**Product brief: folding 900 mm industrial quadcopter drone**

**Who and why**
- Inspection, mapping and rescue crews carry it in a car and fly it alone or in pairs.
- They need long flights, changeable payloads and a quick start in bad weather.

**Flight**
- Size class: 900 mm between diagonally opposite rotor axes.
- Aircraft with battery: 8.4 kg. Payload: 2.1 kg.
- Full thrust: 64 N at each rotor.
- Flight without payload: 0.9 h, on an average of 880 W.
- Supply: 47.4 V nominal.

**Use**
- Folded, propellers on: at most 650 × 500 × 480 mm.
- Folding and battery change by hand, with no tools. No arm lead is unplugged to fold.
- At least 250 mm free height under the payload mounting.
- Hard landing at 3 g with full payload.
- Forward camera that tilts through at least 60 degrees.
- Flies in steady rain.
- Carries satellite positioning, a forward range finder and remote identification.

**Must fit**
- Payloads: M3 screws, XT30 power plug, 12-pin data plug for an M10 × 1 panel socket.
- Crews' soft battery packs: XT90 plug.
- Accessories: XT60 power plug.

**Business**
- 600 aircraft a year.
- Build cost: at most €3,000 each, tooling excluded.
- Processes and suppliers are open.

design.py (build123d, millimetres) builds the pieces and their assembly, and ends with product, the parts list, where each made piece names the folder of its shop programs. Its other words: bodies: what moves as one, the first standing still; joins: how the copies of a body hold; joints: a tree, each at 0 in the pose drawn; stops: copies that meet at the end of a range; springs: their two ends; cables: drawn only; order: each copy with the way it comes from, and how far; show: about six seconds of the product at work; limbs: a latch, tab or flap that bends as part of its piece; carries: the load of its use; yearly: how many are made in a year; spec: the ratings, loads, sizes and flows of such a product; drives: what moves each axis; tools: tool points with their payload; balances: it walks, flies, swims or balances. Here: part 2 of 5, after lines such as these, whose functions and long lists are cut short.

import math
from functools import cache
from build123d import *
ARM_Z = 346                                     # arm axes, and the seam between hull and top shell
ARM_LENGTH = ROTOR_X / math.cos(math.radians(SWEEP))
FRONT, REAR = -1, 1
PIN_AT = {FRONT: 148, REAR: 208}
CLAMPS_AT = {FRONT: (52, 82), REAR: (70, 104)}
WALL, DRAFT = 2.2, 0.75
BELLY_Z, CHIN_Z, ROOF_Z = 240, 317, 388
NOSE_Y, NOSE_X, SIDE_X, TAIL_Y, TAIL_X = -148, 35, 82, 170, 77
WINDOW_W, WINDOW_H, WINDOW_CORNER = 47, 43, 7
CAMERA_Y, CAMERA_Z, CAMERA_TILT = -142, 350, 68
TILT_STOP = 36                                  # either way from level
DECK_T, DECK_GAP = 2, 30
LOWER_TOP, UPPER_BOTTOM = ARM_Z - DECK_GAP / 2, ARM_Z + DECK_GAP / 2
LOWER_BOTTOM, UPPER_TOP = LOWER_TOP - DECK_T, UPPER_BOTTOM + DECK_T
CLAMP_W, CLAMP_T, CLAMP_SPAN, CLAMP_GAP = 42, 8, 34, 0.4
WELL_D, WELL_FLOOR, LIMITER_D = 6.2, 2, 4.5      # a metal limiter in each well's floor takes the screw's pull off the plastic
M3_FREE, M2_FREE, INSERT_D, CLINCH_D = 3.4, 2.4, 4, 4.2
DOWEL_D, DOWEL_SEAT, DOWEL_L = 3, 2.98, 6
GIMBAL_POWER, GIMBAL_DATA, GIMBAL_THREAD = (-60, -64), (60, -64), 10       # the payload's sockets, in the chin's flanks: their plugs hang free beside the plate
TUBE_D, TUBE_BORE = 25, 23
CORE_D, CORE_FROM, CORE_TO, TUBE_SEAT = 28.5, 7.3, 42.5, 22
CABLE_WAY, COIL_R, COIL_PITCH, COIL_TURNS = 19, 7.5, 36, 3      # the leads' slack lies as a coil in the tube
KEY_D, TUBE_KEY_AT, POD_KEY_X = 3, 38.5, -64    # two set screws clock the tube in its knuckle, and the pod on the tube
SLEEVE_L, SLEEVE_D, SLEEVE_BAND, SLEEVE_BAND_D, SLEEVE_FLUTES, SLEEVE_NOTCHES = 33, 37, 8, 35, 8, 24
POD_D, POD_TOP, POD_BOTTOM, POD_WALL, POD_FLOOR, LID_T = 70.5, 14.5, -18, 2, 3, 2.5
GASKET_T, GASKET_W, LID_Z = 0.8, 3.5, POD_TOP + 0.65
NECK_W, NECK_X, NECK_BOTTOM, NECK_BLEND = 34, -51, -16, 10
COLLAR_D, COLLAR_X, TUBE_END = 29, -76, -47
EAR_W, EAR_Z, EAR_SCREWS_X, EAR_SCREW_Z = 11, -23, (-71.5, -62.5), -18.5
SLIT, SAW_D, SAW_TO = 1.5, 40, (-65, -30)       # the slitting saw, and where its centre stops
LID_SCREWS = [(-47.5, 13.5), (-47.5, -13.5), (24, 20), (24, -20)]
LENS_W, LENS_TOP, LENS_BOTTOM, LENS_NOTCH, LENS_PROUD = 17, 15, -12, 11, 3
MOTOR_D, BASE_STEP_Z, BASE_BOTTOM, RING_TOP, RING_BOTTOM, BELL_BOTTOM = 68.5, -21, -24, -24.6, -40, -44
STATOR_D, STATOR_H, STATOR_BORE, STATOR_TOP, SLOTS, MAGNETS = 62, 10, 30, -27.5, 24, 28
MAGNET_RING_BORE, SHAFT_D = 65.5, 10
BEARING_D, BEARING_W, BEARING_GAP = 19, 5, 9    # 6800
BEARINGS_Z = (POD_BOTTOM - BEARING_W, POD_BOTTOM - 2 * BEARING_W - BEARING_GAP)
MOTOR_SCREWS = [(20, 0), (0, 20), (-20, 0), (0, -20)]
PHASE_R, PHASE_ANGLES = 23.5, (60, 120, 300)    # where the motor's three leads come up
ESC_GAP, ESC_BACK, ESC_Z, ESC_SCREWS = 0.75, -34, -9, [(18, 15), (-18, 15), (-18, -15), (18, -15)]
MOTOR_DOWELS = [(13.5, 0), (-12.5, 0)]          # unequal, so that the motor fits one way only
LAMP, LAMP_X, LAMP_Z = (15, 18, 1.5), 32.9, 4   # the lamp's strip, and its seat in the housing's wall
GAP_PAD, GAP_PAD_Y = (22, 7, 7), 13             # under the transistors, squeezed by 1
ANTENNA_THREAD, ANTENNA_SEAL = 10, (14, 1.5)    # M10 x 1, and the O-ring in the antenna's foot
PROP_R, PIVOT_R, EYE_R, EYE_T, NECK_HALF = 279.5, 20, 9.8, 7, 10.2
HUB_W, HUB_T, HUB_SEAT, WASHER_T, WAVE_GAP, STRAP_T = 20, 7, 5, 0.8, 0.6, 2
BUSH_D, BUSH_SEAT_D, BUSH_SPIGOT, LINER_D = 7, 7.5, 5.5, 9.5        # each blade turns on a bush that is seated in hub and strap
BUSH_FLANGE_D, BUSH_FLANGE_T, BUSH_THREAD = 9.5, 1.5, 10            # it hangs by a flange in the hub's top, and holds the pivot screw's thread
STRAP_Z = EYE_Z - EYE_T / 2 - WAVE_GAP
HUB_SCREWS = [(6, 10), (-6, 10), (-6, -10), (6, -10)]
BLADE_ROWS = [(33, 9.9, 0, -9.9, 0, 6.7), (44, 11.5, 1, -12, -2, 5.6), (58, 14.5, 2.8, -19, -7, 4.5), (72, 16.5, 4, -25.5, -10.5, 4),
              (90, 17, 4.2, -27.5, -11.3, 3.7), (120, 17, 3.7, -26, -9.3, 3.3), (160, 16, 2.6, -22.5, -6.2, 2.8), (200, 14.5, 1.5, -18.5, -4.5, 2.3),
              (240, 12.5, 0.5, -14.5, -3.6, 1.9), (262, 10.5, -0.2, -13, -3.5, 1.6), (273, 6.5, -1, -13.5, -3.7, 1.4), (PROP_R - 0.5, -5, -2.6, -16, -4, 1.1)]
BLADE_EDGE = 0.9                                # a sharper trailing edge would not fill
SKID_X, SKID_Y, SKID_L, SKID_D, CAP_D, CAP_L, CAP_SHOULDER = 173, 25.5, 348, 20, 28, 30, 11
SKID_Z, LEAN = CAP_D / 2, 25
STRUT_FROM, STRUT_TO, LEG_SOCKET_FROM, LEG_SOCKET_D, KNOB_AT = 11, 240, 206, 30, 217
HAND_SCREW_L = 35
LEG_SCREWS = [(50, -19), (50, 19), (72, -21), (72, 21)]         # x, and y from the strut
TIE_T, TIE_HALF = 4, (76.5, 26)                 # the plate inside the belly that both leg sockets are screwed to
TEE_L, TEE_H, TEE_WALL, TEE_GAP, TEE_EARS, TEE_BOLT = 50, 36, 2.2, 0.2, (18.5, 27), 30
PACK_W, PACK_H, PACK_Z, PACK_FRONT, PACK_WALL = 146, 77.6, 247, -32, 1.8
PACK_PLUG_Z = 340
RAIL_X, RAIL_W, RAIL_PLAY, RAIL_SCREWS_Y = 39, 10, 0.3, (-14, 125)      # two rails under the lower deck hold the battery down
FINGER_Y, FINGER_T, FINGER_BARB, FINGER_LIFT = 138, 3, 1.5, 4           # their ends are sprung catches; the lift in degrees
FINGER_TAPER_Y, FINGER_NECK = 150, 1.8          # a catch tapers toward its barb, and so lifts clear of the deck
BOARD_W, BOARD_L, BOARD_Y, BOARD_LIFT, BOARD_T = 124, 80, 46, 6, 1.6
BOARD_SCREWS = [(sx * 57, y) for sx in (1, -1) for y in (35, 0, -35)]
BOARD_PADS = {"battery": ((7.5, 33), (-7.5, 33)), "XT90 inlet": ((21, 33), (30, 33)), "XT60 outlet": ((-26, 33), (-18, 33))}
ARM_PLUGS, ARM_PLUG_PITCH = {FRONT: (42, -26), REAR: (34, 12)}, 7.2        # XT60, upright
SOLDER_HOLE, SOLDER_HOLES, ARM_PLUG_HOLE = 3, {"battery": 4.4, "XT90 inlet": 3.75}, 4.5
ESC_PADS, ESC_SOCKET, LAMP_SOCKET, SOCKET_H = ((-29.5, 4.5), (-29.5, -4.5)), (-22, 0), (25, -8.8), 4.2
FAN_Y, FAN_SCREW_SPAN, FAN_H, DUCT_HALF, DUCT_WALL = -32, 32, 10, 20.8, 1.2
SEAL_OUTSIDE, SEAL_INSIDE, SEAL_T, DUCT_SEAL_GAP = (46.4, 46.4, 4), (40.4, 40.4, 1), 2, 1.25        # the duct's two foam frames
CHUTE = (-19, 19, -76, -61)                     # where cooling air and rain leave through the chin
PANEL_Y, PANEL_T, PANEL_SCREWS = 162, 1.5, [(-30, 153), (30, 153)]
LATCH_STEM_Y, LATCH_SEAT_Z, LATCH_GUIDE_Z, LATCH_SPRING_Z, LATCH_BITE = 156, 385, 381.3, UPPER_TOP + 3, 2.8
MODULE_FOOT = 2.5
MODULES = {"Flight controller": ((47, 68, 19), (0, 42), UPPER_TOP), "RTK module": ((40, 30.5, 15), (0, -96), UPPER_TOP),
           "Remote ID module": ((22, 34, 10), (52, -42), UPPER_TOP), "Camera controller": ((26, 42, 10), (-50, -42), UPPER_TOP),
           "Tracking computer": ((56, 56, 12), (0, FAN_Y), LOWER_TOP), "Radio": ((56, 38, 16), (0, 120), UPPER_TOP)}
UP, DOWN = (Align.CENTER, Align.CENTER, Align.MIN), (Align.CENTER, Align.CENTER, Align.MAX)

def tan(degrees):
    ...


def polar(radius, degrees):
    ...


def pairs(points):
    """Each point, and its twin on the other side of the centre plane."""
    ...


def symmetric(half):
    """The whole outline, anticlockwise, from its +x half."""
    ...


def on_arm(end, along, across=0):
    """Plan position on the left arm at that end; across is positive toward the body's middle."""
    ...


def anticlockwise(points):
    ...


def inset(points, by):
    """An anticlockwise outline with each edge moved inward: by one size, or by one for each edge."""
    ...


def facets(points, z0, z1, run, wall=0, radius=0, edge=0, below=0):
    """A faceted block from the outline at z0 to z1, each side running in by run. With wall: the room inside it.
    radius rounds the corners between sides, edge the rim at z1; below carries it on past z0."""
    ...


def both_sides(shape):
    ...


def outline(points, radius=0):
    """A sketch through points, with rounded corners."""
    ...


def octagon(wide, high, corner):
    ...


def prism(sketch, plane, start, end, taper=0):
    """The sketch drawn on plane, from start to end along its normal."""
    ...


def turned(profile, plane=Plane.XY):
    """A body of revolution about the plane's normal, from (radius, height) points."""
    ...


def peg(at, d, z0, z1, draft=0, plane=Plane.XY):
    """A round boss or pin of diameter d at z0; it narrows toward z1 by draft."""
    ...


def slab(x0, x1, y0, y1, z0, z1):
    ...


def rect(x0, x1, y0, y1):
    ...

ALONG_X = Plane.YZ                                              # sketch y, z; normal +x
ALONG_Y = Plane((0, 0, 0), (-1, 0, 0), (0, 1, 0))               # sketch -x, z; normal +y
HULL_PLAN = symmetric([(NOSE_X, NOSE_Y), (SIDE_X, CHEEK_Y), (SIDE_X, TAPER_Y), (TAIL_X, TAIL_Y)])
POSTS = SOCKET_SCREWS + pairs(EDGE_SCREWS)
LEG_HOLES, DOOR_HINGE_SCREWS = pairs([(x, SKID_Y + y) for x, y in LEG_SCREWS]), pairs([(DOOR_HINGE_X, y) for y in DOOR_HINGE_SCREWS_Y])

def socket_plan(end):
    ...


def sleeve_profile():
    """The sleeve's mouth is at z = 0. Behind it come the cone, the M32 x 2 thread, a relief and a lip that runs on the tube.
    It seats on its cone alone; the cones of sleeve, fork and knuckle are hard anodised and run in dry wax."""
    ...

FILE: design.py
# name, cutter, radius of the cutter's centre, height where it ends, count
SLEEVE_GRIP = [("flutes", 8, SLEEVE_D / 2 + 3.3, 3, SLEEVE_FLUTES), ("notches", 3, SLEEVE_BAND_D / 2 + 0.9, SLEEVE_L - SLEEVE_BAND + 0.5, SLEEVE_NOTCHES)]


@cache
def make_lock_sleeve():
    with BuildPart() as part:
        add(turned(sleeve_profile()))
        for _, cutter, centre, bottom, count in SLEEVE_GRIP:
            with Locations((0, 0, bottom)), PolarLocations(centre, count):
                Cylinder(cutter / 2, SLEEVE_L, align=UP, mode=Mode.SUBTRACT)
    return part.part


@cache
def o_ring(bore, cord):
    with BuildPart() as part:
        Torus((bore + cord) / 2, cord / 2)
    return part.part


def tube_length(end):
    return round(ARM_LENGTH + TUBE_END - PIN_AT[end] - TUBE_SEAT)


def carbon_tube(d, bore, length, holes=(), keys=()):
    """Along z from 0, with cross holes along y at (height, diameter), and key holes in the +y wall."""
    with BuildPart() as part:
        Cylinder(d / 2, length, align=UP)
        Cylinder(bore / 2, length, align=UP, mode=Mode.SUBTRACT)
        for z, size in holes:
            add(peg((0, z), size, -d, d, plane=ALONG_Y), mode=Mode.SUBTRACT)
        for z in keys:
            add(peg((0, z), KEY_D + 0.1, 0, d, plane=ALONG_Y), mode=Mode.SUBTRACT)
    return part.part


@cache
def arm_tube(end):
    keys = TUBE_KEY_AT - TUBE_SEAT, ARM_LENGTH + POD_KEY_X - PIN_AT[end] - TUBE_SEAT
    return carbon_tube(TUBE_D, TUBE_BORE, tube_length(end), keys=keys)


# ======== Pods
PHASE_HOLES = [polar(PHASE_R, angle) for angle in PHASE_ANGLES]
POD_FOOT_D, SHAFT_WAY, PHASE_D = POD_D - 0.6, BEARING_D - 2.5, 4
ESC_TAP, LID_TAP = (-5.4, 6.6), (-6.4, 7.4)     # thread, and drilled depth


def pod_plan():
    with BuildSketch(mode=Mode.PRIVATE) as plan:
        Circle(POD_D / 2)
        add(outline(rect(NECK_X, 0, -NECK_W / 2, NECK_W / 2)))
        fillet(plan.vertices().filter_by(lambda v: NECK_X + 1 < v.X < -1 and abs(v.Y) > 1), NECK_BLEND)
    return plan.sketch_local


def pod_room_plan(by=0):
    """The controller's room, made smaller by so much all round."""
    wall = POD_WALL + by
    with BuildSketch(mode=Mode.PRIVATE) as plan:
        Circle(POD_D / 2 - wall)
        add(outline(rect(TUBE_END + 2.5 + by, 0, wall - NECK_W / 2, NECK_W / 2 - wall)))
        with Locations(*LID_SCREWS[2:]):
            Circle(3.2 + by, mode=Mode.SUBTRACT)
        fillet(plan.vertices().filter_by(lambda v: abs(v.Y) > 1), 4.1)
    return plan.sketch_local


def lamp_seat_plan():
    """A flat in the room's wall, at both sides of the lens's notch.."""
    half = LAMP[0] / 2 + 4.1
    return outline(rect(LAMP_X - 10, LAMP_X, -half, half), 4.1)


def sump_plan():
    """Under the controller, which lies on four ledges."""
    with BuildSketch(mode=Mode.PRIVATE) as sump:
        Circle(POD_D / 2 - POD_WALL - 0.5)
        for x, y in ESC_SCREWS:
            with Locations(Pos(x, y) * Rot(0, 0, math.degrees(math.atan2(y, x))) * Pos(12, 0)):
                SlotOverall(31, 7, mode=Mode.SUBTRACT)
        fillet(sump.vertices().filter_by(lambda v: math.hypot(v.X, v.Y) > 30 and abs(v.Y) > 1), 4.1)
    return sump.sketch_local


def collar_section():
    with BuildSketch(mode=Mode.PRIVATE) as collar:
        Circle(COLLAR_D / 2)
        add(outline(rect(-EAR_W / 2, EAR_W / 2, EAR_Z, 0)))
        fillet(collar.vertices().filter_by(lambda v: EAR_Z + 1 < v.Y < -1), 4.1)
    return collar.sketch_local


def ear_relief():
    """The ears slope up to the neck."""
    x = EAR_SCREWS_X[1]
    with BuildSketch(mode=Mode.PRIVATE) as relief:
        add(outline([(x + 2, EAR_Z - 3.5), (x + 8, NECK_BOTTOM), (NECK_X + 5, NECK_BOTTOM), (NECK_X + 5, EAR_Z - 3.5)]))
        fillet(relief.vertices().filter_by(lambda v: abs(v.X - x - 8) < 0.01), 3.1)
    return relief.sketch_local

@cache
def make_pod_housing():
    floor = POD_BOTTOM + POD_FLOOR
    with BuildPart() as part:
        add(prism(pod_plan(), Plane.XY, NECK_BOTTOM, POD_TOP))
        add(peg((0, 0), POD_FOOT_D, POD_BOTTOM, NECK_BOTTOM))
        # slit collar for the 25 mm tube, with its two ears
        add(prism(collar_section(), ALONG_X, COLLAR_X, NECK_X))
        add(prism(ear_relief(), Plane.XZ, -EAR_W, EAR_W), mode=Mode.SUBTRACT)
        add(turned([(0, COLLAR_X), (TUBE_D / 2 + 0.5, COLLAR_X), (TUBE_D / 2, COLLAR_X + 0.5), (TUBE_D / 2, TUBE_END), (0, TUBE_END)], ALONG_X), mode=Mode.SUBTRACT)
        add(peg((POD_KEY_X, 0), KEY_D, 0, COLLAR_D), mode=Mode.SUBTRACT)                # tapped M3
        add(peg((0, 0), CABLE_WAY, TUBE_END, TUBE_END + 4.8, plane=ALONG_X), mode=Mode.SUBTRACT)
        with BuildSketch(Plane.XZ), Locations((SAW_TO[0] - SAW_D / 2, SAW_TO[1])):
            SlotCenterToCenter(SAW_D, SAW_D)
        extrude(amount=SLIT / 2, both=True, mode=Mode.SUBTRACT)
        for x in EAR_SCREWS_X:
            add(peg((-x, EAR_SCREW_Z), 3, 0, EAR_W, plane=ALONG_Y), mode=Mode.SUBTRACT)
            add(peg((-x, EAR_SCREW_Z), M3_FREE, -EAR_W, 0, plane=ALONG_Y), mode=Mode.SUBTRACT)
        # the controller's room
        add(prism(pod_room_plan(), Plane.XY, ESC_Z, POD_TOP), mode=Mode.SUBTRACT)
        add(prism(sump_plan(), Plane.XY, floor, ESC_Z), mode=Mode.SUBTRACT)
        add(slab(POD_D / 2 - 5, POD_D, -LENS_NOTCH / 2, LENS_NOTCH / 2, ESC_Z, POD_TOP), mode=Mode.SUBTRACT)
        add(prism(lamp_seat_plan(), Plane.XY, ESC_Z, POD_TOP), mode=Mode.SUBTRACT)
        add([peg(at, M3_FREE, POD_BOTTOM, floor) for at in MOTOR_SCREWS], mode=Mode.SUBTRACT)
        add([peg(at, DOWEL_D + 0.1, POD_BOTTOM, floor) for at in MOTOR_DOWELS], mode=Mode.SUBTRACT)
        add([peg((0, 0), SHAFT_WAY, POD_BOTTOM, floor), *(peg(at, PHASE_D, POD_BOTTOM, floor) for at in PHASE_HOLES)], mode=Mode.SUBTRACT)
        add([tapped(at, 3, ESC_Z, *ESC_TAP) for at in ESC_SCREWS] + [tapped(at, 2, POD_TOP, *LID_TAP) for at in LID_SCREWS], mode=Mode.SUBTRACT)
    return part.part


PITCH = {2: 0.4, 2.5: 0.45, 3: 0.5, 4: 0.7}


def tapped(at, d, top, thread, drilled, plane=Plane.XY):
    """A blind tapped hole from top: the thread at its major diameter (negative: downward), then the tap drill."""
    way, core = math.copysign(1, thread), (d - PITCH[d]) / 2
    return turned([(0, top), (d / 2, top), (d / 2, top + thread), (core, top + thread), (core, top + way * drilled), (0, top + way * (drilled + core * tan(20)))],
                  Plane(plane.from_local_coords((*at, 0)), plane.x_dir, plane.z_dir))


def countersink(at, d, head, top, through=-10):
    return turned([(0, top), (head / 2, top), (d / 2, top - (head - d) / 2), (d / 2, top + through), (0, top + through)], Plane((*at, 0)))


LID_TOP, LID_DISH_D, LID_DISH = LID_Z + LID_T, 32, 0.6
LID_GROOVES = [(middle + 11 * k, 19.5, 28 - 0.8 * abs(k)) for middle in (0, 180) for k in range(-3, 4)]       # angle, from and to radius
GROOVE_W, GROOVE_DEEP, LID_HOLE, LID_SINK = 2, 0.8, 2.2, 4.5


@cache
def make_pod_lid():
    with BuildPart() as part:
        add(prism(pod_plan(), Plane.XY, LID_Z, LID_TOP))
        add(peg((0, 0), LID_DISH_D, LID_TOP - LID_DISH, LID_TOP), mode=Mode.SUBTRACT)
        with BuildSketch(Plane.XY.offset(LID_TOP)):                 # cooling grooves
            for angle, start, end in LID_GROOVES:
                with Locations(Rot(0, 0, angle) * Pos((start + end) / 2, 0)):
                    SlotCenterToCenter(end - start, GROOVE_W)
        extrude(amount=-GROOVE_DEEP, mode=Mode.SUBTRACT)
        add(peg((0, 0), ANTENNA_THREAD + 0.2, LID_Z, LID_TOP), mode=Mode.SUBTRACT)
        add([countersink(at, LID_HOLE, LID_SINK, LID_TOP) for at in LID_SCREWS], mode=Mode.SUBTRACT)
    return part.part


@cache
def make_lid_gasket():
    """Squeezed by a fifth between housing and lid.."""
    with BuildPart() as part:
        with BuildSketch():
            add(pod_plan())
            add(pod_room_plan(GASKET_W - POD_WALL), mode=Mode.SUBTRACT)
            with Locations(*LID_SCREWS):
                Circle(LID_HOLE / 2, mode=Mode.SUBTRACT)
        extrude(amount=GASKET_T)
    return part.part


LENS_BACK = POD_D / 2 - 1.1


@cache
def make_pod_lamp():
    """Three pairs of red and green power LEDs on an aluminium strip, which shines straight out through the lens.
    Its margins are bonded to the housing with heat-conducting glue, so that the housing cools it.."""
    with BuildPart() as part:
        add(prism(outline(rect(-LAMP[0] / 2, LAMP[0] / 2, LAMP_Z - LAMP[1] / 2, LAMP_Z + LAMP[1] / 2), 1), Plane.XY, LAMP_X - LAMP[2], LAMP_X))
        with Locations((0, LAMP_Z, LAMP_X)), GridLocations(4.5, 5.5, 2, 3):
            Box(3.5, 3.5, 1, align=UP)
    return part.part


@cache
def make_lens():
    """Drawn with z outward from the pod's axis and y up; its plug is bonded into the notch."""
    face, top = POD_D / 2 - 1.2, POD_D / 2 + LENS_PROUD
    plan = [(LENS_W / 2 - 4, LENS_BOTTOM), (LENS_W / 2 - 1.5, LENS_BOTTOM + 3), (LENS_W / 2, LENS_TOP)]
    with BuildPart() as part:
        add(facets(symmetric(plan), face, top, 1.2, radius=1.5, edge=0.5))
        add(peg((0, 0), POD_D + 0.1, -30, 30, plane=ALONG_Y), mode=Mode.SUBTRACT)
        add(facets(rect(-LENS_NOTCH / 2 + 0.1, LENS_NOTCH / 2 - 0.1, ESC_Z + 0.1, POD_TOP - 0.1), POD_D / 2 + 0.5, LENS_BACK, 0.05))
    return part.part


@cache
def make_gap_pad():
    with BuildPart() as part:
        Box(*GAP_PAD, align=UP)
    return part.part


def antenna_groove():
    """Squeezes the O-ring by a fifth.."""
    bore, cord = ANTENNA_SEAL
    return turned(rect(bore / 2, bore / 2 + 1.4 * cord, 0, 0.8 * cord))


@cache
def make_gnss_antenna():
    """Helix antenna; z = 0 is its seat on the lid."""
    with BuildPart() as part:
        add(turned([(0, -8), (5, -8), (5, 0), (12.7, 0), (12.7, 14), (12.4, 14.3), (12.4, 54.5), (10.5, 56.5), (0, 56.5)]))
        add(antenna_groove(), mode=Mode.SUBTRACT)
        with Locations((0, 0, 3)), PolarLocations(14, 4, 45):
            Box(4, 12, 10, align=UP, mode=Mode.SUBTRACT)
    return part.part


@cache
def make_radio_antenna():
    with BuildPart() as part:
        add(turned([(0, -8), (5, -8), (5, 0), (12.5, 0), (12.5, 6.5), (11.5, 7.5), (9.4, 7.5), (8.9, 61), (7.6, 62.5), (0, 62.5)]))
        add(antenna_groove(), mode=Mode.SUBTRACT)
        with Locations((0, 0, 2)), PolarLocations(12.5, 6):
            Box(4, 4, 6, align=UP, mode=Mode.SUBTRACT)
    return part.part


# ======== Motors: 6210 outrunners, hanging under the pods
HUB_BOTTOM, BASE_DOWEL_DEEP = BEARINGS_Z[1] - 1, 5
BASE_WINDOWS = (18, 28, 9, 4)                   # from and to radius, width and number of the spokes
VENT_ANGLES, VENT_W, VENT_FROM, VENT_DEEP = [7.5 + 15 * k for k in range(24)], 4, 26.5, 2


def windows(inner, outer, spoke, count, corner=3.1):
    """Sector-shaped openings between spokes."""
    with BuildSketch(mode=Mode.PRIVATE) as ring:
        Circle(outer)
        Circle(inner, mode=Mode.SUBTRACT)
        with PolarLocations(outer / 2, count):
            Rectangle(outer + 2, spoke, mode=Mode.SUBTRACT)
        fillet(ring.vertices(), corner)
    return ring.sketch_local


def motor_base_profile():
    r, seat = MOTOR_D / 2, BEARING_D / 2
    return [(seat + 0.3, POD_BOTTOM), (r - 2, POD_BOTTOM), (r - 2, BASE_STEP_Z + 0.6), (r - 1, BASE_STEP_Z + 0.6), (r, BASE_STEP_Z - 0.4), (r, BASE_BOTTOM),
            (STATOR_BORE / 2 + 1.5, BASE_BOTTOM), (STATOR_BORE / 2 + 1.5, STATOR_TOP), (STATOR_BORE / 2 - 0.02, STATOR_TOP), (STATOR_BORE / 2 - 0.02, HUB_BOTTOM + 0.5),
            (STATOR_BORE / 2 - 0.52, HUB_BOTTOM), (seat - 1, HUB_BOTTOM), (seat - 1, BEARINGS_Z[1]), (seat, BEARINGS_Z[1]), (seat, POD_BOTTOM - 0.3)]


@cache
def make_motor_base():
    with BuildPart() as part:
        add(turned(motor_base_profile()))
        add(prism(windows(*BASE_WINDOWS), Plane.XY, BASE_BOTTOM, POD_BOTTOM), mode=Mode.SUBTRACT)
        with BuildSketch(Plane.XY.offset(POD_BOTTOM)):              # air inlets under the pod
            with PolarLocations(VENT_FROM + 5, len(VENT_ANGLES), VENT_ANGLES[0]):
                SlotCenterToCenter(10, VENT_W)
        extrude(amount=-VENT_DEEP, mode=Mode.SUBTRACT)
        add([peg(at, 3, BASE_BOTTOM, POD_BOTTOM) for at in MOTOR_SCREWS], mode=Mode.SUBTRACT)
        add([peg(at, DOWEL_SEAT, POD_BOTTOM - BASE_DOWEL_DEEP, POD_BOTTOM) for at in MOTOR_DOWELS], mode=Mode.SUBTRACT)
    return part.part


@cache
def make_stator():
    """Wound stack of 24 teeth."""
    bottom = STATOR_TOP - STATOR_H
    with BuildPart() as part:
        with BuildSketch(Plane.XY.offset(bottom)):
            Circle(STATOR_D / 2)
            with PolarLocations(25.5, SLOTS, 180 / SLOTS):
                Rectangle(12, 0.8, mode=Mode.SUBTRACT)
            Circle(STATOR_BORE / 2, mode=Mode.SUBTRACT)
        extrude(amount=STATOR_H)
        coil = prism(outline(rect(-2.1, 2.1, bottom - 2.4, STATOR_TOP + 2.4), 1.8), ALONG_X, 20, 29.3)
        add([coil.rotate(Axis.Z, 360 / SLOTS * k) for k in range(SLOTS)])
    return part.part


@cache
def make_magnet_ring():
    with BuildPart() as part:
        add(turned(rect(MAGNET_RING_BORE / 2, MOTOR_D / 2, RING_BOTTOM, RING_TOP)))
        with Locations((0, 0, STATOR_TOP + 0.3)), PolarLocations(STATOR_D / 2 + 1.15, MAGNETS):
            Box(1.6, 5.6, STATOR_H + 0.6, align=DOWN)
    return part.part


BELL_HUB_D, BELL_BOSS_D, BELL_RELIEF, BELL_WEB_Z, BELL_SPIGOT_Z, BELL_WINDOWS = 31, 14, 0.5, -41.5, -38.2, (17, 29.5, 5, 6)
RIM_NOTCHES, RIM_NOTCH_DEEP, RIM_NOTCH_TOP = 12, 0.5, RING_BOTTOM - 0.8


def rim_notches():
    """Twelve shallow notches round the bell's bright rim."""
    return windows(MOTOR_D / 2 - RIM_NOTCH_DEEP, MOTOR_D / 2 + 8, 2, RIM_NOTCHES, 2.1)


def bell_profile():
    r, spigot = MOTOR_D / 2, MAGNET_RING_BORE / 2 - 0.02
    return [(SHAFT_D / 2, BELL_BOTTOM), (r - 1.2, BELL_BOTTOM), (r, BELL_BOTTOM + 1.2), (r, RING_BOTTOM), (spigot, RING_BOTTOM), (spigot, BELL_SPIGOT_Z - 0.3),
            (spigot - 0.3, BELL_SPIGOT_Z), (6.2, BELL_SPIGOT_Z), (6.2, BEARINGS_Z[1]), (SHAFT_D / 2, BEARINGS_Z[1])]


@cache
def make_rotor_bell():
    with BuildPart() as part:
        add(turned(bell_profile()))
        add(turned(rect(BELL_HUB_D / 2, STATOR_D / 2, BELL_WEB_Z, BELL_SPIGOT_Z)), mode=Mode.SUBTRACT)      # room for the windings
        add(turned(rect(BELL_BOSS_D / 2, BELL_HUB_D / 2, BELL_SPIGOT_Z - BELL_RELIEF, BELL_SPIGOT_Z)), mode=Mode.SUBTRACT)
        add(prism(windows(*BELL_WINDOWS), Plane.XY, BELL_BOTTOM, BELL_WEB_Z), mode=Mode.SUBTRACT)
        add(prism(rim_notches(), Plane.XY, BELL_BOTTOM, RIM_NOTCH_TOP), mode=Mode.SUBTRACT)
        add([peg(at, 3, BELL_BOTTOM, BELL_SPIGOT_Z) for at in HUB_SCREWS], mode=Mode.SUBTRACT)
    return part.part


SHAFT_TOP, SHAFT_HEAD_D, SHAFT_HEAD_H, SHAFT_TAP = POD_BOTTOM - 0.15, 13, 2, (-9.5, 12)


def shaft_profile():
    """The head is the propeller hub's pilot."""
    r, head = SHAFT_D / 2, SHAFT_HEAD_D / 2 - 0.02
    return [(0, SHAFT_TOP), (r - 0.4, SHAFT_TOP), (r, SHAFT_TOP - 0.4), (r, BEARINGS_Z[1] - 0.5), (r + 0.015, BEARINGS_Z[1] - 0.7), (r + 0.015, BELL_BOTTOM), (head, BELL_BOTTOM),
            (head, BELL_BOTTOM - SHAFT_HEAD_H + 0.4), (head - 0.4, BELL_BOTTOM - SHAFT_HEAD_H), (0, BELL_BOTTOM - SHAFT_HEAD_H)]


@cache
def make_motor_shaft():
    with BuildPart() as part:
        add(turned(shaft_profile()))
        add(tapped((0, 0), 4, SHAFT_TOP, *SHAFT_TAP), mode=Mode.SUBTRACT)
    return part.part


# bore, outside, length
RINGS = {"Inner spacer": (SHAFT_D + 0.1, 12.5, BEARING_GAP), "Outer spacer": (16.5, BEARING_D - 0.1, BEARING_GAP), "Shaft cap": (4.3, 12.5, 2)}


@cache
def ring(bore, outside, length):
    with BuildPart() as part:
        Cylinder(outside / 2, length, align=UP)
        Cylinder(bore / 2, length, align=UP, mode=Mode.SUBTRACT)
    return part.part


def make_inner_spacer():
    return ring(*RINGS["Inner spacer"])


def make_outer_spacer():
    return ring(*RINGS["Outer spacer"])


def make_shaft_cap():
    return ring(*RINGS["Shaft cap"])


# ======== Propellers
HUB_BORE, HUB_WELL, PILOT_DEEP = 10, 6, SHAFT_HEAD_H + 0.3
BUSH_BORE, BUSH_TOP = 4.1, BELL_BOTTOM - 0.1 - STRAP_Z
BUSH_WELL_D, BUSH_WELL_Z = BUSH_FLANGE_D + 0.2, STRAP_Z + BUSH_TOP - BUSH_FLANGE_T


def bush_profile():
    """From the strap's end: a spigot that the strap is clamped on, the journal, the seat that is pressed through the hub, and the flange."""
    r, spigot, seat, rim = BUSH_D / 2, BUSH_SPIGOT / 2 - 0.02, BUSH_SEAT_D / 2 + 0.015, BUSH_FLANGE_D / 2
    foot, hub, flange = 0.2 - STRAP_T, BELL_BOTTOM - HUB_T - STRAP_Z, BUSH_TOP - BUSH_FLANGE_T
    return [(spigot - 0.2, foot), (spigot, foot + 0.3), (spigot, 0), (r, 0), (r, hub), (seat, hub + 0.5), (seat, flange), (rim, flange), (rim, BUSH_TOP - 0.2), (rim - 0.2, BUSH_TOP)]


@cache
def make_blade_bush():
    """Takes the blade's pull in double shear. The screw only clamps the strap to it, with 8.7 of thread and its whole locking patch in steel.."""
    outside = bush_profile()
    with BuildPart() as part:
        add(turned([(BUSH_BORE / 2, outside[0][1]), *outside, (0, BUSH_TOP), (0, BUSH_TOP - BUSH_THREAD), (BUSH_BORE / 2, BUSH_TOP - BUSH_THREAD)]))
        Cylinder(2, 2 * BUSH_TOP, mode=Mode.SUBTRACT)               # tapped M4
    return part.part


EYE_BORE, EYE_GROOVE = BUSH_D + 0.1, (LINER_D - 0.6, 2)


@cache
def make_eye_liner():
    """Moulded into the blade's eye, which its groove keys it to.."""
    with BuildPart() as part:
        add(turned(rect(EYE_BORE / 2, LINER_D / 2, -EYE_T / 2, EYE_T / 2)))
        add(turned(rect(EYE_GROOVE[0] / 2, LINER_D, -EYE_GROOVE[1] / 2, EYE_GROOVE[1] / 2)), mode=Mode.SUBTRACT)
    return part.part


def hub_block():
    """It stops each blade at a quarter turn."""
    return outline(rect(NECK_HALF - PIVOT_R, PIVOT_R - NECK_HALF, -15, 15), 1.5)


def hub_outline():
    with BuildSketch(mode=Mode.PRIVATE) as plan:
        SlotCenterToCenter(2 * PIVOT_R, HUB_W)
        add(hub_block())
        fillet(plan.vertices().filter_by(lambda v: abs(abs(v.Y) - HUB_W / 2) < 0.01 and abs(v.X) < PIVOT_R - 1), 3.1)
    return plan.sketch_local


@cache
def make_prop_hub():
    with BuildPart() as part:
        add(prism(hub_outline(), Plane.XY, BELL_BOTTOM - HUB_T, BELL_BOTTOM))
        add(prism(hub_block(), Plane.XY, STRAP_Z, BELL_BOTTOM))
        add(peg((0, 0), SHAFT_HEAD_D, BELL_BOTTOM - PILOT_DEEP, BELL_BOTTOM), mode=Mode.SUBTRACT)
        add(peg((0, 0), HUB_BORE, STRAP_Z, BELL_BOTTOM), mode=Mode.SUBTRACT)
        for at in HUB_SCREWS:
            add([peg(at, M3_FREE, STRAP_Z, BELL_BOTTOM), peg(at, HUB_WELL, STRAP_Z, BELL_BOTTOM - HUB_SEAT)], mode=Mode.SUBTRACT)
        for x in (PIVOT_R, -PIVOT_R):
            add([peg((x, 0), BUSH_SEAT_D, STRAP_Z, BELL_BOTTOM), peg((x, 0), BUSH_WELL_D, BUSH_WELL_Z, BELL_BOTTOM)], mode=Mode.SUBTRACT)
    return part.part


@cache
def make_prop_strap():
    with BuildPart() as part:
        with BuildSketch() as plan:
            with Locations((PIVOT_R, 0), (-PIVOT_R, 0)):
                Circle(HUB_W / 2)
            Rectangle(2 * PIVOT_R, 11)
            fillet(plan.vertices().filter_by(lambda v: abs(abs(v.Y) - 5.5) < 0.01), 8)
            with Locations((PIVOT_R, 0), (-PIVOT_R, 0)):
                Circle(BUSH_SPIGOT / 2, mode=Mode.SUBTRACT)
        extrude(amount=STRAP_T)
    return part.part


def camber_line(row, share):
    """The point so far from the leading edge, and the blade's half thickness there."""
    r, lead_y, lead_z, trail_y, trail_z, thick = row
    foil = min(1, (r - BLADE_ROWS[0][0]) / 35)                      # 0 at the square neck, 1 on the aerofoil
    rise = foil * 0.05 * (lead_y - trail_y) * 4 * share * (1 - share)
    form = math.sqrt(max(0, share)) * (1 - share) / 0.385
    edge = BLADE_EDGE + (thick - 1 - BLADE_EDGE) * (1 - foil) ** 1.5
    return Vector(r - PIVOT_R, lead_y + (trail_y - lead_y) * share, lead_z + (trail_z - lead_z) * share + rise), (edge + (thick - edge) * form) / 2


def blade_rows():
    """Rows at close steps on smooth curves through the given ones."""
    rows = []
    for a, b, c, d in zip([BLADE_ROWS[0], *BLADE_ROWS], BLADE_ROWS, BLADE_ROWS[1:], [*BLADE_ROWS[2:], BLADE_ROWS[-1]]):
        bow = [((c[i] - a[i]) / (c[0] - a[0]) - (d[i] - b[i]) / (d[0] - b[0])) * (c[0] - b[0]) / 8 for i in range(6)]
        rows += [b, tuple((u + v) / 2 + w for u, v, w in zip(b, c, bow))]
    return rows + [BLADE_ROWS[-1]]


CHORD_SHARES, NOSE_BOW = (0, 0.05, 0.15, 0.33, 0.55, 0.8, 1), 0.25


def blade_section(row):
    line = [camber_line(row, share) for share in CHORD_SHARES]
    top, bottom = ([p + Vector(0, 0, way * half) for p, half in line] for way in (1, -1))
    knots = [share ** 0.75 for share in CHORD_SHARES]
    nose = Edge.make_three_point_arc(bottom[0], line[0][0] + Vector(0, NOSE_BOW, 0), top[0])
    return Wire([Edge.make_spline(top, parameters=knots), Edge.make_line(top[-1], bottom[-1]), Edge.make_spline(bottom, parameters=knots), nose])


def neck_cores():
    """Three grooves in the underside keep the thick neck from sinking"""
    return [facets(rect(x, 21, y - 1.1, y + 1.1), -EYE_T, 0.2, 0.2, radius=0.8) for x, y in ((5.5, 5.6), (8, 0), (5.5, -5.6))]


@cache
def make_blade_ccw():
    """Its pivot is the z axis; it points along x and leads with +y."""
    neck = BLADE_ROWS[0][0] - PIVOT_R
    with BuildPart() as part:
        add(Solid.make_loft([blade_section(row) for row in blade_rows()]))
        with BuildSketch():
            Circle(EYE_R)
            add(outline([(0, -EYE_R), (neck + 0.5, -NECK_HALF), (neck + 0.5, NECK_HALF), (0, EYE_R)]))
        extrude(amount=EYE_T / 2, both=True)
        Cylinder(EYE_GROOVE[0] / 2, 2 * EYE_T, mode=Mode.SUBTRACT)
        add([make_eye_liner(), *neck_cores()], mode=Mode.SUBTRACT)
    return part.part


@cache
def make_blade_cw():
    with BuildPart() as part:
        add(make_blade_ccw())
        mirror(about=Plane.XZ, mode=Mode.REPLACE)
    return part.part


# ======== Legs. Leg pieces: z up the strut from the skid's axis, x outward, y along the skid.
def leg_plane(side):
    return Plane((side * SKID_X, SKID_Y, SKID_Z), (side * math.cos(math.radians(LEAN)), 0, math.sin(math.radians(LEAN))), (-side * tan(LEAN), 0, 1))


def on_leg(shape):
    """A shape drawn on the aircraft's left side, in the leg's frame."""
    return shape.transform_shape(leg_plane(1).forward_transform)


TAB_TOP, TAB_HALF, TAB_R, FLANGE_T, FLANGE_HALF, LEG_SEAT_D, KNOB_HOLE = BELLY_Z + 10, 22, 3, 4, 26, TUBE_D + 0.05, 4.3
LEG_LEAD_IN = 2                                 # deep, at 30 degrees
KNOB_RIB, INSERT_RIB, LEG_INSERT = 17.5, 19, (4, 6)            # how far each rib stands from the axis; thread and length of the insert


def hull_corner():
    """The belly and the side wall that a leg socket lies against, as (x, z)."""
    side = lambda z: SIDE_X - (ARM_Z - z) * tan(DRAFT)
    return [(0, BELLY_Z), (side(BELLY_Z), BELLY_Z), (side(300), 300), (0, 300)]


def along_belly(points, half):
    return on_leg(prism(outline(points), Plane.XZ, -SKID_Y - half, -SKID_Y + half))


def insert_rib_core():
    """Hollows the rib above the insert.."""
    return facets(rect(1.8 - INSERT_RIB, 5 - INSERT_RIB, -3.3, 3.3), 262, KNOB_AT + 7, 0.35, radius=0.8)


def tab_shoulders():
    """What rounds the two upper corners of the tab that lies against the hull's side."""
    tab = outline(rect(SKID_Y - TAB_HALF, SKID_Y + TAB_HALF, BELLY_Z, TAB_TOP), TAB_R)
    return on_leg(prism(outline(rect(SKID_Y - 90, SKID_Y + 90, TAB_TOP - TAB_R, TAB_TOP + 1)) - tab, ALONG_X, SIDE_X - 8, 300))


@cache
def leg_socket_blank():
    """Without the strut's seat and the holes."""
    wall, under_tab = hull_corner()[1][0], along_belly(rect(0, 200, 0, TAB_TOP - 2), 40)
    foot = BELLY_Z - FLANGE_T
    with BuildPart(mode=Mode.PRIVATE) as part:
        add(peg((0, 0), LEG_SOCKET_D + 0.8, 268, LEG_SOCKET_FROM, 0.6) & under_tab)
        add(along_belly([(43, BELLY_Z), (43 + FLANGE_T * tan(LEAN + 2), foot), (wall - 2, foot), (wall - 2, BELLY_Z)], FLANGE_HALF))
        add(along_belly([(wall - 6, foot), (wall + 2.5, foot), (wall + 2.7, TAB_TOP), (wall - 6, TAB_TOP)], TAB_HALF))
        for start, end in ((10, KNOB_RIB), (-INSERT_RIB, -10)):     # seats for the hand screw and its insert
            add(facets(rect(start, end, -5.5, 5.5), 262, LEG_SOCKET_FROM, 0.6) & under_tab)
        add([along_belly(hull_corner(), 40), tab_shoulders()], mode=Mode.SUBTRACT)
        add(facets(rect(-1, 1, -20, 20), LEG_SOCKET_FROM, LEG_SOCKET_FROM + 15, 0.2), mode=Mode.SUBTRACT)
        add(peg((0, 0), TUBE_D - 1.4, 268, STRUT_TO, 0.6) & along_belly(rect(0, wall - 1.5, 0, 300), 40), mode=Mode.SUBTRACT)
        add(insert_rib_core(), mode=Mode.SUBTRACT)
    return part.part


@cache
def make_leg_socket():
    with BuildPart() as part:
        add(leg_socket_blank())
        r, mouth = LEG_SEAT_D / 2, LEG_SOCKET_FROM
        add(turned([(0, mouth), (r + LEG_LEAD_IN * tan(30), mouth), (r, mouth + LEG_LEAD_IN), (r, STRUT_TO), (0, STRUT_TO)]), mode=Mode.SUBTRACT)
        add([peg((0, KNOB_AT), KNOB_HOLE, 0, 20, plane=ALONG_X), peg((0, KNOB_AT), LEG_INSERT[0] + 1, -20, 0, plane=ALONG_X)], mode=Mode.SUBTRACT)
        add([on_leg(peg((x, SKID_Y + y), M3_FREE, BELLY_Z - FLANGE_T - 0.1, BELLY_Z + 0.1)) for x, y in LEG_SCREWS], mode=Mode.SUBTRACT)
    return part.part


@cache
def make_leg_tie():
    """Takes the legs' bending across the belly.."""
    x, y = TIE_HALF
    with BuildPart() as part:
        with BuildSketch():
            with Locations((0, SKID_Y)):
                RectangleRounded(2 * x, 2 * y, 3)
            with Locations(*LEG_HOLES):
                Circle(1.5, mode=Mode.SUBTRACT)                     # tapped M3
        extrude(amount=TIE_T)
    return part.part


TEE_EAR_T, TEE_SKID_BOSS, TEE_STRUT_BOSS = 3.5, 12.5, 15


def tee_tubes(wall, past=0):
    """Skid along x and strut along y, as the tee lies in its mould; the strut stands on the cone between them."""
    r = TUBE_D / 2 + wall
    return [peg((0, 0), SKID_D + 2 * wall, -TEE_L / 2 - past, TEE_L / 2 + past, plane=ALONG_X),
            turned([(0, 0), (r - 4, 0), (r, STRUT_FROM - wall / 4), (r, TEE_H + past), (0, TEE_H + past)], ALONG_Y)]


@cache
def make_tee_half():
    with BuildPart() as part:
        add(tee_tubes(TEE_WALL))
        x, y = TEE_EARS
        for side in (1, -1):
            add(prism(outline([(side * 12, y - 10), (side * (x + 4.5), y - 4), (side * (x + 4.5), y + 4), (side * 12, y + 8)], 2), Plane.XY, 0, TEE_EAR_T, 2))
        add([peg((0, 0), 9, 8, TEE_SKID_BOSS, 3), peg((0, TEE_BOLT), 9, 10, TEE_STRUT_BOSS, 3)])
        add(slab(-40, 40, -40, 60, -20, TEE_GAP), mode=Mode.SUBTRACT)
        add(tee_tubes(0, 1), mode=Mode.SUBTRACT)
        add([peg(at, M3_FREE, 0, 20) for at in ((0, 0), (0, TEE_BOLT), (x, y), (-x, y))], mode=Mode.SUBTRACT)
    return part.part


@cache
def make_skid_cap():
    """Its end face is at z = 0; the rubber is stretched 2% over the skid."""
    r, grip = CAP_D / 2, SKID_D / 2 - 0.2
    with BuildPart() as part:
        add(turned([(0, 0), (r - 2, 0), (r, 2), (r, CAP_SHOULDER), (12.2, CAP_SHOULDER + 2.5), (12, CAP_L), (grip + 0.5, CAP_L), (grip, CAP_L - 1), (grip, 4), (0, 4)]))
    return part.part

@cache
def make_hand_screw():
    """Wing knob with an M4 stud; z = 0 bears on the socket."""
    with BuildPart() as part:
        add(turned([(0, -HAND_SCREW_L), (2, -HAND_SCREW_L), (2, 0), (4.5, 0), (4.5, 3), (6.5, 4), (6.5, 9), (5, 10), (0, 10)]))
        add(prism(outline(symmetric([(3, -13.5), (6, 0), (3, 13.5)]), 2.5), Plane.XY, 3.5, 8.5))
    return part.part


CLAMP_HOLES = pairs([on_arm(end, at, side * CLAMP_SPAN / 2) for end in (FRONT, REAR) for at in CLAMPS_AT[end] for side in (1, -1)])
BEZEL_BACK, BEZEL_SCREWS = -121, [(14, -114), (-14, -114)]
LATCH_GUIDE_SCREWS = [(10, LATCH_STEM_Y), (-10, LATCH_STEM_Y)]
FAN_SCREWS = [(sx * FAN_SCREW_SPAN / 2, FAN_Y + sy * FAN_SCREW_SPAN / 2) for sx in (1, -1) for sy in (1, -1)]
BOARD_HOLES = [(x, BOARD_Y + y) for x, y in BOARD_SCREWS]
RAIL_SCREWS = pairs([(RAIL_X, y) for y in RAIL_SCREWS_Y])


def module_holes(name):
    (wide, long, _), _, _ = MODULES[name]
    return [(wide / 2 - 5, long / 2 - 5), (5 - wide / 2, 5 - long / 2)]


def module_screws(deck):
    return [(at[0] + x, at[1] + y) for name, (_, at, z) in MODULES.items() if z == deck for x, y in module_holes(name)]


LOWER_NUTS, UPPER_NUTS = BOARD_HOLES + BEZEL_SCREWS + module_screws(LOWER_TOP), FAN_SCREWS + module_screws(UPPER_TOP)
PANEL_NUTS = PANEL_SCREWS + LATCH_GUIDE_SCREWS


def deck(windows, nuts, free=()):
    with BuildPart() as part:
        with BuildSketch() as plan:
            add(outline(inset(HULL_PLAN, WALL + 0.7)))
            for end in (FRONT, REAR):
                add(both_sides(outline(inset(socket_plan(end), WALL + 1.1), 3)))
            add(outline(rect(-100, 100, TAIL_Y - 5, 200)), mode=Mode.SUBTRACT)
            add(outline(rect(-27, 27, -200, BEZEL_BACK + 1), 2), mode=Mode.SUBTRACT)
            add(outline(rect(-50, 50, -200, NOSE_Y + 11)), mode=Mode.SUBTRACT)
            add(windows, mode=Mode.SUBTRACT)
            with Locations(*POSTS, *CLAMP_HOLES, *free):
                Circle(M3_FREE / 2, mode=Mode.SUBTRACT)
            with Locations(*nuts):
                Circle(CLINCH_D / 2, mode=Mode.SUBTRACT)
        extrude(amount=DECK_T)
    return part.part


@cache
def make_lower_deck():
    windows = [outline(rect(-32, 32, 10, 82), 8), outline(inset(rect(*CHUTE), -0.6), 1.5), outline(rect(-31, 31, 94, 157), 8), outline(rect(-14, 14, -50, -14), 5)]
    for start, end in ((-71, 2), (19, 38), (54, 73)):
        windows += both_sides(outline(rect(46, 68, start, end), 6))
    return deck(windows, LOWER_NUTS, RAIL_SCREWS)


@cache
def make_upper_deck():
    """Its long side windows leave every plug and the fuse of the centre board free to a hand."""
    windows = [Pos(0, FAN_Y) * Circle(18, mode=Mode.PRIVATE), outline(rect(-16, 16, 108, 132), 5), outline(rect(-14, 14, -76, -60), 5), outline(rect(-11, 11, 22, 62), 5)]
    windows += both_sides(outline(rect(25.5, 66, -12, 92), 6)) + both_sides(outline(rect(22, 60, -84, -68), 5))
    return deck(windows, UPPER_NUTS, PANEL_NUTS)


RAIL_Z, BARB_Y = PACK_Z + PACK_H + RAIL_PLAY, PANEL_Y + PANEL_T + 5.3


def rail_back():
    """The rail's upper edge, from the finger's tip forward."""
    top = RAIL_Z + FINGER_T
    return [(BARB_Y + 8, top), (BARB_Y, RAIL_Z + FINGER_NECK), (FINGER_TAPER_Y, top), (FINGER_Y, top), (FINGER_Y - 4, LOWER_BOTTOM), (PACK_FRONT, LOWER_BOTTOM)]


def rail_cores():
    front, rear = RAIL_SCREWS_Y
    grooves = [facets(rect(2 - RAIL_W / 2, RAIL_W / 2 - 2, *span), LOWER_BOTTOM, RAIL_Z + 2.2, 0.1, radius=2)
               for span in ((PACK_FRONT + 2, front - 4), (front + 4, rear - 4), (rear + 4, FINGER_Y - 4))]
    return grooves + [peg((0, y), INSERT_D, RAIL_Z, LOWER_BOTTOM) for y in RAIL_SCREWS_Y]


@cache
def make_battery_rail():
    """The battery lifts the barb as it slides in, and is caught behind the shoulder of its head."""
    low = PACK_Z + PACK_H - FINGER_BARB
    barb = [(BARB_Y, RAIL_Z), (BARB_Y + 1, low), (BARB_Y + 1.8, low), (BARB_Y + 8, RAIL_Z + FINGER_T - 1)]
    with BuildPart() as part:
        add(prism(outline([(PACK_FRONT, RAIL_Z), *barb, *rail_back()]), ALONG_X, -RAIL_W / 2, RAIL_W / 2))
        add(facets(rect(-RAIL_W / 2, RAIL_W / 2, PACK_FRONT, BARB_Y + 9), LOWER_BOTTOM, low, (LOWER_BOTTOM - low) * tan(1)), mode=Mode.INTERSECT)
        add(rail_cores(), mode=Mode.SUBTRACT)
    return part.part


def angle_section(leg, foot, thick, radius):
    """A bent strip with its outer corner at the origin: the leg runs up +y, the foot along +x."""
    with BuildSketch(mode=Mode.PRIVATE) as section:
        add(outline([(0, 0), (foot, 0), (foot, thick), (thick, thick), (thick, leg), (0, leg)]))
        fillet(section.vertices().filter_by(lambda v: abs(v.X) + abs(v.Y) < 0.01), radius + thick)
        fillet(section.vertices().filter_by(lambda v: abs(v.X - thick) + abs(v.Y - thick) < 0.01), radius)
    return section.sketch_local


# name: x on the panel, body width and height, screw spacing
PORTS = {"XT90 inlet": (44, 21, 11, 29), "XT60 outlet": (-42, 16, 8.5, 25), "XT30 outlet": (0, 10.5, 5.5, 17)}
PANEL_PORTS = ("XT90 inlet", "XT60 outlet")
PORT_Z, PANEL_W, PANEL_LEG, PANEL_FOOT, BEND_R = 343, 134, 29.5, 16, 1.5
PACK_SOCKET, PACK_SOCKET_SCREWS = (40, 12), [(15, 350.5), (-15, 350.5)]
PANEL_PLACE = Pos(0, PANEL_Y + PANEL_T, UPPER_BOTTOM) * Rot(180, 0, 0)


def bent_angle(wide, leg, foot, leg_cuts, foot_cuts):
    """Bent along x: the foot lies on z = 0 and runs along +y, the leg stands on y = 0. Cuts are sketches in (x, z) and (x, y)."""
    with BuildPart() as part:
        add(prism(angle_section(leg, foot, PANEL_T, BEND_R), ALONG_X, -wide / 2, wide / 2))
        add([prism(cut, Plane.XZ, -PANEL_T - 0.1, 1) for cut in leg_cuts] + [prism(cut, Plane.XY, -1, PANEL_T + 0.1) for cut in foot_cuts], mode=Mode.SUBTRACT)
    return part.part


def disc(x, y, d):
    return Face(Wire.make_circle(d / 2, Plane((x, y, 0))))


def panel_cuts(nuts=PANEL_NUTS):
    down = lambda z: UPPER_BOTTOM - z
    opening = lambda x, z, w, h: outline(rect(x - w / 2 - 0.2, x + w / 2 + 0.2, down(z) - h / 2 - 0.2, down(z) + h / 2 + 0.2), 0.8)
    leg = [opening(0, PACK_PLUG_Z, *PACK_SOCKET)] + [disc(x, down(z), 2.9) for x, z in PACK_SOCKET_SCREWS]
    for x, w, h, span in map(PORTS.get, PANEL_PORTS):
        leg += [opening(x, PORT_Z, w, h)] + [disc(x + side * span / 2, down(PORT_Z), 2.9) for side in (1, -1)]
    return leg, [disc(x, PANEL_Y + PANEL_T - y, CLINCH_D) for x, y in nuts]


@cache
def make_connector_panel():
    return bent_angle(PANEL_W, PANEL_LEG, PANEL_FOOT, *panel_cuts())


def port(name):
    """Panel socket; its flange lies on z = 0."""
    _, w, h, span = PORTS[name]
    with BuildPart() as part:
        add(prism(outline(rect(-w / 2, w / 2, -h / 2, h / 2), 1.5), Plane.XY, -12, 4))
        add(prism(outline(rect(-span / 2 - 3.5, span / 2 + 3.5, -h / 2 - 2, h / 2 + 2), 3), Plane.XY, 0, 2))
        add(prism(outline(rect(1.2 - w / 2, w / 2 - 1.2, 1.2 - h / 2, h / 2 - 1.2), 1), Plane.XY, -4, 4), mode=Mode.SUBTRACT)
        add([peg((side * w / 4.4, 0), h / 2.5, -4, 2) for side in (1, -1)])
        add([peg((side * span / 2, 0), 2.8, 0, 2) for side in (1, -1)], mode=Mode.SUBTRACT)
    return part.part


@cache
def make_gimbal_socket():
    """Round push-pull socket."""
    with BuildPart() as part:
        add(turned([(0, -9), (GIMBAL_THREAD / 2, -9), (GIMBAL_THREAD / 2, 0), (7, 0), (7, 1.5), (6.5, 2), (3.5, 2), (3.5, -4), (0, -4)]))
    return part.part


PACK_MEET, PACK_FLOAT = PANEL_Y + PANEL_T + 3, 0.9          # the plug's flange; its blades have so much room all round, so that they carry none of the battery's weight
PACK_TONGUE = (35.6, 7.6)
PLUG_SEAL_OUTSIDE, PLUG_SEAL_INSIDE, PLUG_SEAL_T, PLUG_SEAL_Y = (44, 16, 3), (38, 10, 0.5), 3, PACK_MEET - 2.1


@cache
def make_pack_socket():
    w, h = PACK_SOCKET
    with BuildPart() as part:
        face, x, z = PACK_MEET - 0.4, PACK_TONGUE[0] / 2 + PACK_FLOAT, PACK_TONGUE[1] / 2 + PACK_FLOAT
        add(prism(outline(rect(-w / 2, w / 2, PACK_PLUG_Z - h / 2, PACK_PLUG_Z + h / 2), 1), ALONG_Y, PANEL_Y - 13, face))
        half, seal = PLUG_SEAL_OUTSIDE[0] / 2, PLUG_SEAL_OUTSIDE[1] / 2
        add(slab(-half, half, PANEL_Y + PANEL_T, face, PACK_PLUG_Z - seal, 354))
        add(slab(-half, half, PLUG_SEAL_Y, face, PACK_PLUG_Z - seal, PACK_PLUG_Z + seal + 0.2), mode=Mode.SUBTRACT)     # the seal's land
        add(slab(-x, x, PACK_MEET - 10, face, PACK_PLUG_Z - z, PACK_PLUG_Z + z), mode=Mode.SUBTRACT)
        add([peg(at, 2.5, PANEL_Y, face, plane=ALONG_Y) for at in PACK_SOCKET_SCREWS], mode=Mode.SUBTRACT)
    return part.part


@cache
def make_plug_seal():
    """Closed-cell foam round the blades, which the plug's flange squeezes by 30%.."""
    return foam_frame(PLUG_SEAL_OUTSIDE, PLUG_SEAL_INSIDE, PLUG_SEAL_T)


def module(name):
    """A cased unit on z = 0, with two sunk holes for M3 screws and a row of sockets at each end.."""
    (wide, long, high), _, _ = MODULES[name]
    with BuildPart() as part:
        add(prism(outline(rect(-wide / 2, wide / 2, -long / 2, long / 2), 3), Plane.XY, 0, high))
        chamfer(part.faces().sort_by(Axis.Z)[-1].edges(), 1)
        with Locations((0, long / 2, high / 2), (0, -long / 2, high / 2)), GridLocations(12, 0, int(wide // 14), 1):
            Box(9, 3, 4.5, mode=Mode.SUBTRACT)
        for at in module_holes(name):
            add([peg(at, M3_FREE, 0, high), peg(at, WELL_D, MODULE_FOOT, high)], mode=Mode.SUBTRACT)
        if name == "Camera controller":                             # the flat lead's socket, with the tilt motor's beside it
            add(slab(-FLAT_LEAD_W / 2 - 2, 10, -long / 2, 1.5 - long / 2, high / 2 - 2.25, high / 2 + 2.25), mode=Mode.SUBTRACT)
        if name == "Tracking computer":
            add([peg(at, 3, high - 5, high) for at in SINK_SCREWS], mode=Mode.SUBTRACT)
    return part.part


SINK_W, SINK_L, SINK_H, SINK_BASE, SINK_FINS, SINK_PITCH, SINK_SCREWS = 56, 44, 14, 2.5, 8, 5.2, [(25, 0), (-25, 0)]
SINK_Z, BOX_EAR = LOWER_TOP + MODULES["Tracking computer"][0][2], 1.5


def sink_section():
    fins = [(k - (SINK_FINS - 1) / 2) * SINK_PITCH for k in reversed(range(SINK_FINS))]
    comb = [p for x in fins for p in ((x + 0.8, SINK_BASE), (x + 0.55, SINK_H), (x - 0.55, SINK_H), (x - 0.8, SINK_BASE))]
    return [(-SINK_W / 2, 0), (SINK_W / 2, 0), (SINK_W / 2, SINK_BASE), *comb, (-SINK_W / 2, SINK_BASE)]


@cache
def make_heat_sink():
    with BuildPart() as part:
        add(prism(outline(sink_section()), ALONG_Y, -SINK_L / 2, SINK_L / 2))
        add([peg(at, M3_FREE, 0, SINK_BASE) for at in SINK_SCREWS], mode=Mode.SUBTRACT)
    return part.part


@cache
def make_air_box():
    """Closes round the heat sink's fins, and leads air and rain forward and down, out through the chin.."""
    half, top, base = DUCT_HALF + DUCT_WALL, UPPER_BOTTOM - DUCT_SEAL_GAP, SINK_Z + SINK_BASE
    front, rear, (x0, x1, y0, y1), w = FAN_Y - SINK_L / 2, FAN_Y + SINK_L / 2, CHUTE, DUCT_WALL
    with BuildPart() as part:
        add([slab(-half, half, front - 3, rear + 1.5, SINK_Z, top), slab(x0, x1, y0, front, SINK_Z, top), slab(*CHUTE, CHIN_Z, top)])
        add(prism(outline(rect(-SINK_W / 2, SINK_W / 2, FAN_Y - 6, FAN_Y + 6), 2), Plane.XY, base, base + BOX_EAR))
        add(slab(-SINK_W, SINK_W, front - 0.2, rear + 0.2, SINK_Z, base), mode=Mode.SUBTRACT)
        add([slab(w - half, half - w, front - 1.8, rear + 0.2, base, top - w), slab(x0 + w, x1 - w, y0 + w, front, SINK_Z + w, top - w),
             slab(x0 + w, x1 - w, y0 + w, y1 - w, CHIN_Z, top - w)], mode=Mode.SUBTRACT)
        add(prism(outline(rect(-20, 20, FAN_Y - 20, FAN_Y + 20), 2), Plane.XY, top - w, top), mode=Mode.SUBTRACT)
        with Locations((0, (y0 + y1) / 2, CHIN_Z)), GridLocations(7.4, 0, 4, 1):        # bars across the outlet
            Box(w, y1 - y0, 3, align=UP)
        add([peg((x, FAN_Y + y), M3_FREE, base, base + BOX_EAR) for x, y in SINK_SCREWS], mode=Mode.SUBTRACT)
    return part.part


def foam_frame(outside, inside, thickness):
    with BuildPart() as part:
        with BuildSketch():
            RectangleRounded(*outside)
            RectangleRounded(*inside, mode=Mode.SUBTRACT)
        extrude(amount=thickness)
    return part.part


@cache
def make_duct_seal():
    """One lies on the upper deck, one under it.."""
    return foam_frame(SEAL_OUTSIDE, SEAL_INSIDE, SEAL_T)


@cache
def make_fan():
    with BuildPart() as part:
        add(prism(outline(rect(-20, 20, -20, 20), 3), Plane.XY, 0, FAN_H))
        Cylinder(19, FAN_H, align=UP, mode=Mode.SUBTRACT)
        Cylinder(10, 9, align=UP)
        with Locations((0, 0, 0.6)), PolarLocations(14.5, 4):
            Box(10, 2, 1.2)
        with Locations((0, 0, 5.5)), PolarLocations(13.5, 7):
            Box(9.5, 8, 0.8, rotation=(35, 0, 0))
        add([peg((x, y - FAN_Y), M3_FREE, 0, FAN_H) for x, y in FAN_SCREWS], mode=Mode.SUBTRACT)
    return part.part


def poles(at, pitch):
    """Plus and minus of an upright power socket."""
    return [(at[0] + side * pitch / 2, at[1]) for side in (1, -1)]


@cache
def make_centre_board():
    with BuildPart() as part:
        add(prism(outline(rect(-BOARD_W / 2, BOARD_W / 2, -BOARD_L / 2, BOARD_L / 2), 3), Plane.XY, 0, BOARD_T))
        add([peg(at, 3.2, 0, BOARD_T) for at in BOARD_SCREWS], mode=Mode.SUBTRACT)
        for name, pads in BOARD_PADS.items():                       # solder holes for the power leads and the arms' sockets
            add([peg(at, SOLDER_HOLES.get(name, SOLDER_HOLE), 0, BOARD_T) for at in pads], mode=Mode.SUBTRACT)
        add([peg(at, ARM_PLUG_HOLE, 0, BOARD_T) for plug in ARM_PLUGS.values() for at in pairs(poles(plug, ARM_PLUG_PITCH))], mode=Mode.SUBTRACT)
    return part.part


@cache
def make_motor_controller():
    with BuildPart() as part:
        with BuildSketch():
            add(pod_room_plan(ESC_GAP))
            add(outline(rect(NECK_X, ESC_BACK, -POD_D, POD_D)), mode=Mode.SUBTRACT)
        extrude(amount=BOARD_T)
        add([peg(at, 3.2, 0, BOARD_T) for at in ESC_SCREWS], mode=Mode.SUBTRACT)
        add([peg(at, SOLDER_HOLE, 0, BOARD_T) for at in (*ESC_PADS, *PHASE_HOLES)], mode=Mode.SUBTRACT)
    return part.part


# ======== Nose camera, drawn about its tilt axis
CAMERA_W, CAMERA_HALF_DEEP, CHEEK_D, BAY_HALF, BEZEL_HALF = 26, 10, 16, 21, 22.9
TILT_SCREWS_Z, IDLER_D, IDLER_L = (5, -5), 3, 10
CAMERA_BACK, TILT_LUG = 5, (16, 1.5)            # the lug's length and half thickness
BEZEL_FRONT = NOSE_Y - CAMERA_Y - 0.1
FLAT_LEAD_W, TILT_LEAD_D, TILT_LEAD_X, CAMERA_WAY = 11.5, 1.6, 8.5, (24, 6)     # the camera's 22-way flat lead and the tilt motor's lead pass a slot behind it with their ends on


def along_sight(points, start, end, **finish):
    """A block along y that narrows toward its end by half a degree."""
    return facets(points, start, end, abs(end - start) * tan(0.55), **finish).transform_shape(ALONG_Y.reverse_transform)


def bezel_bay():
    return along_sight(octagon(2 * BAY_HALF + 0.25, WINDOW_H - 4.4, WINDOW_CORNER - 1.2), BEZEL_FRONT - 2, BEZEL_BACK - CAMERA_Y - 2, radius=1)


def tilt_stops():
    """Two ribs in the bay, which the housing's lug meets.."""
    _, z, _ = Vector(*TILT_LUG).rotate(Axis.Z, TILT_STOP)
    return [along_sight(anticlockwise(rect(BAY_HALF - 5, BAY_HALF + 0.5, way * (z - 0.07), way * (z + 1.6))), BEZEL_BACK - CAMERA_Y - 1.5, 9) for way in (1, -1)]


def camera_way(by=0):
    """The slot in the bezel's back wall, grown by so much.."""
    with BuildSketch(mode=Mode.PRIVATE) as slot:
        SlotOverall(CAMERA_WAY[0] + 2 * by, CAMERA_WAY[1] + 2 * by)
    return slot.sketch_local


@cache
def make_camera_grommet():
    """Its flange lies on the bezel's back at z = 0, and its bead snaps into the bay..
    It is slit with a knife to both openings, closed round the leads and sealed with silicone"""
    with BuildPart() as part:
        add([prism(camera_way(1.5), Plane.XY, 0, 1.2), prism(camera_way(0.2), Plane.XY, -2, 0), prism(camera_way(0.6), Plane.XY, -3.6, -2)])
        chamfer(part.faces().sort_by(Axis.Z)[0].edges(), 1)
        with BuildSketch():
            SlotOverall(FLAT_LEAD_W + 1, 1)
            with Locations((-TILT_LEAD_X, 0)):
                Circle(TILT_LEAD_D / 2)
        extrude(amount=4, both=True, mode=Mode.SUBTRACT)
    return part.part


@cache
def bezel_blank():
    back, deck_top = BEZEL_BACK - CAMERA_Y, LOWER_TOP - CAMERA_Z
    with BuildPart(mode=Mode.PRIVATE) as part:
        add(along_sight(octagon(2 * BEZEL_HALF + 0.1, WINDOW_H - 0.6, WINDOW_CORNER - 0.2), BEZEL_FRONT, back))
        add(prism(outline(octagon(WINDOW_W + 3, WINDOW_H + 3, WINDOW_CORNER + 0.9), 2), ALONG_Y, BEZEL_FRONT - 1.2, BEZEL_FRONT))
        add(along_sight(rect(-17.5, 17.5, deck_top - 0.04, deck_top + 3.08), back - 1, BEZEL_SCREWS[0][1] - CAMERA_Y + 4.5))      # foot on the lower deck
        add(bezel_bay(), mode=Mode.SUBTRACT)
        add(tilt_stops())
        add([slab(-6, 6, BEZEL_FRONT - 2, BEZEL_FRONT - 0.6, way * 18, way * 21.4) for way in (1, -1)], mode=Mode.SUBTRACT)
        add(prism(camera_way(), ALONG_Y, 0, back + 1), mode=Mode.SUBTRACT)
    return part.part
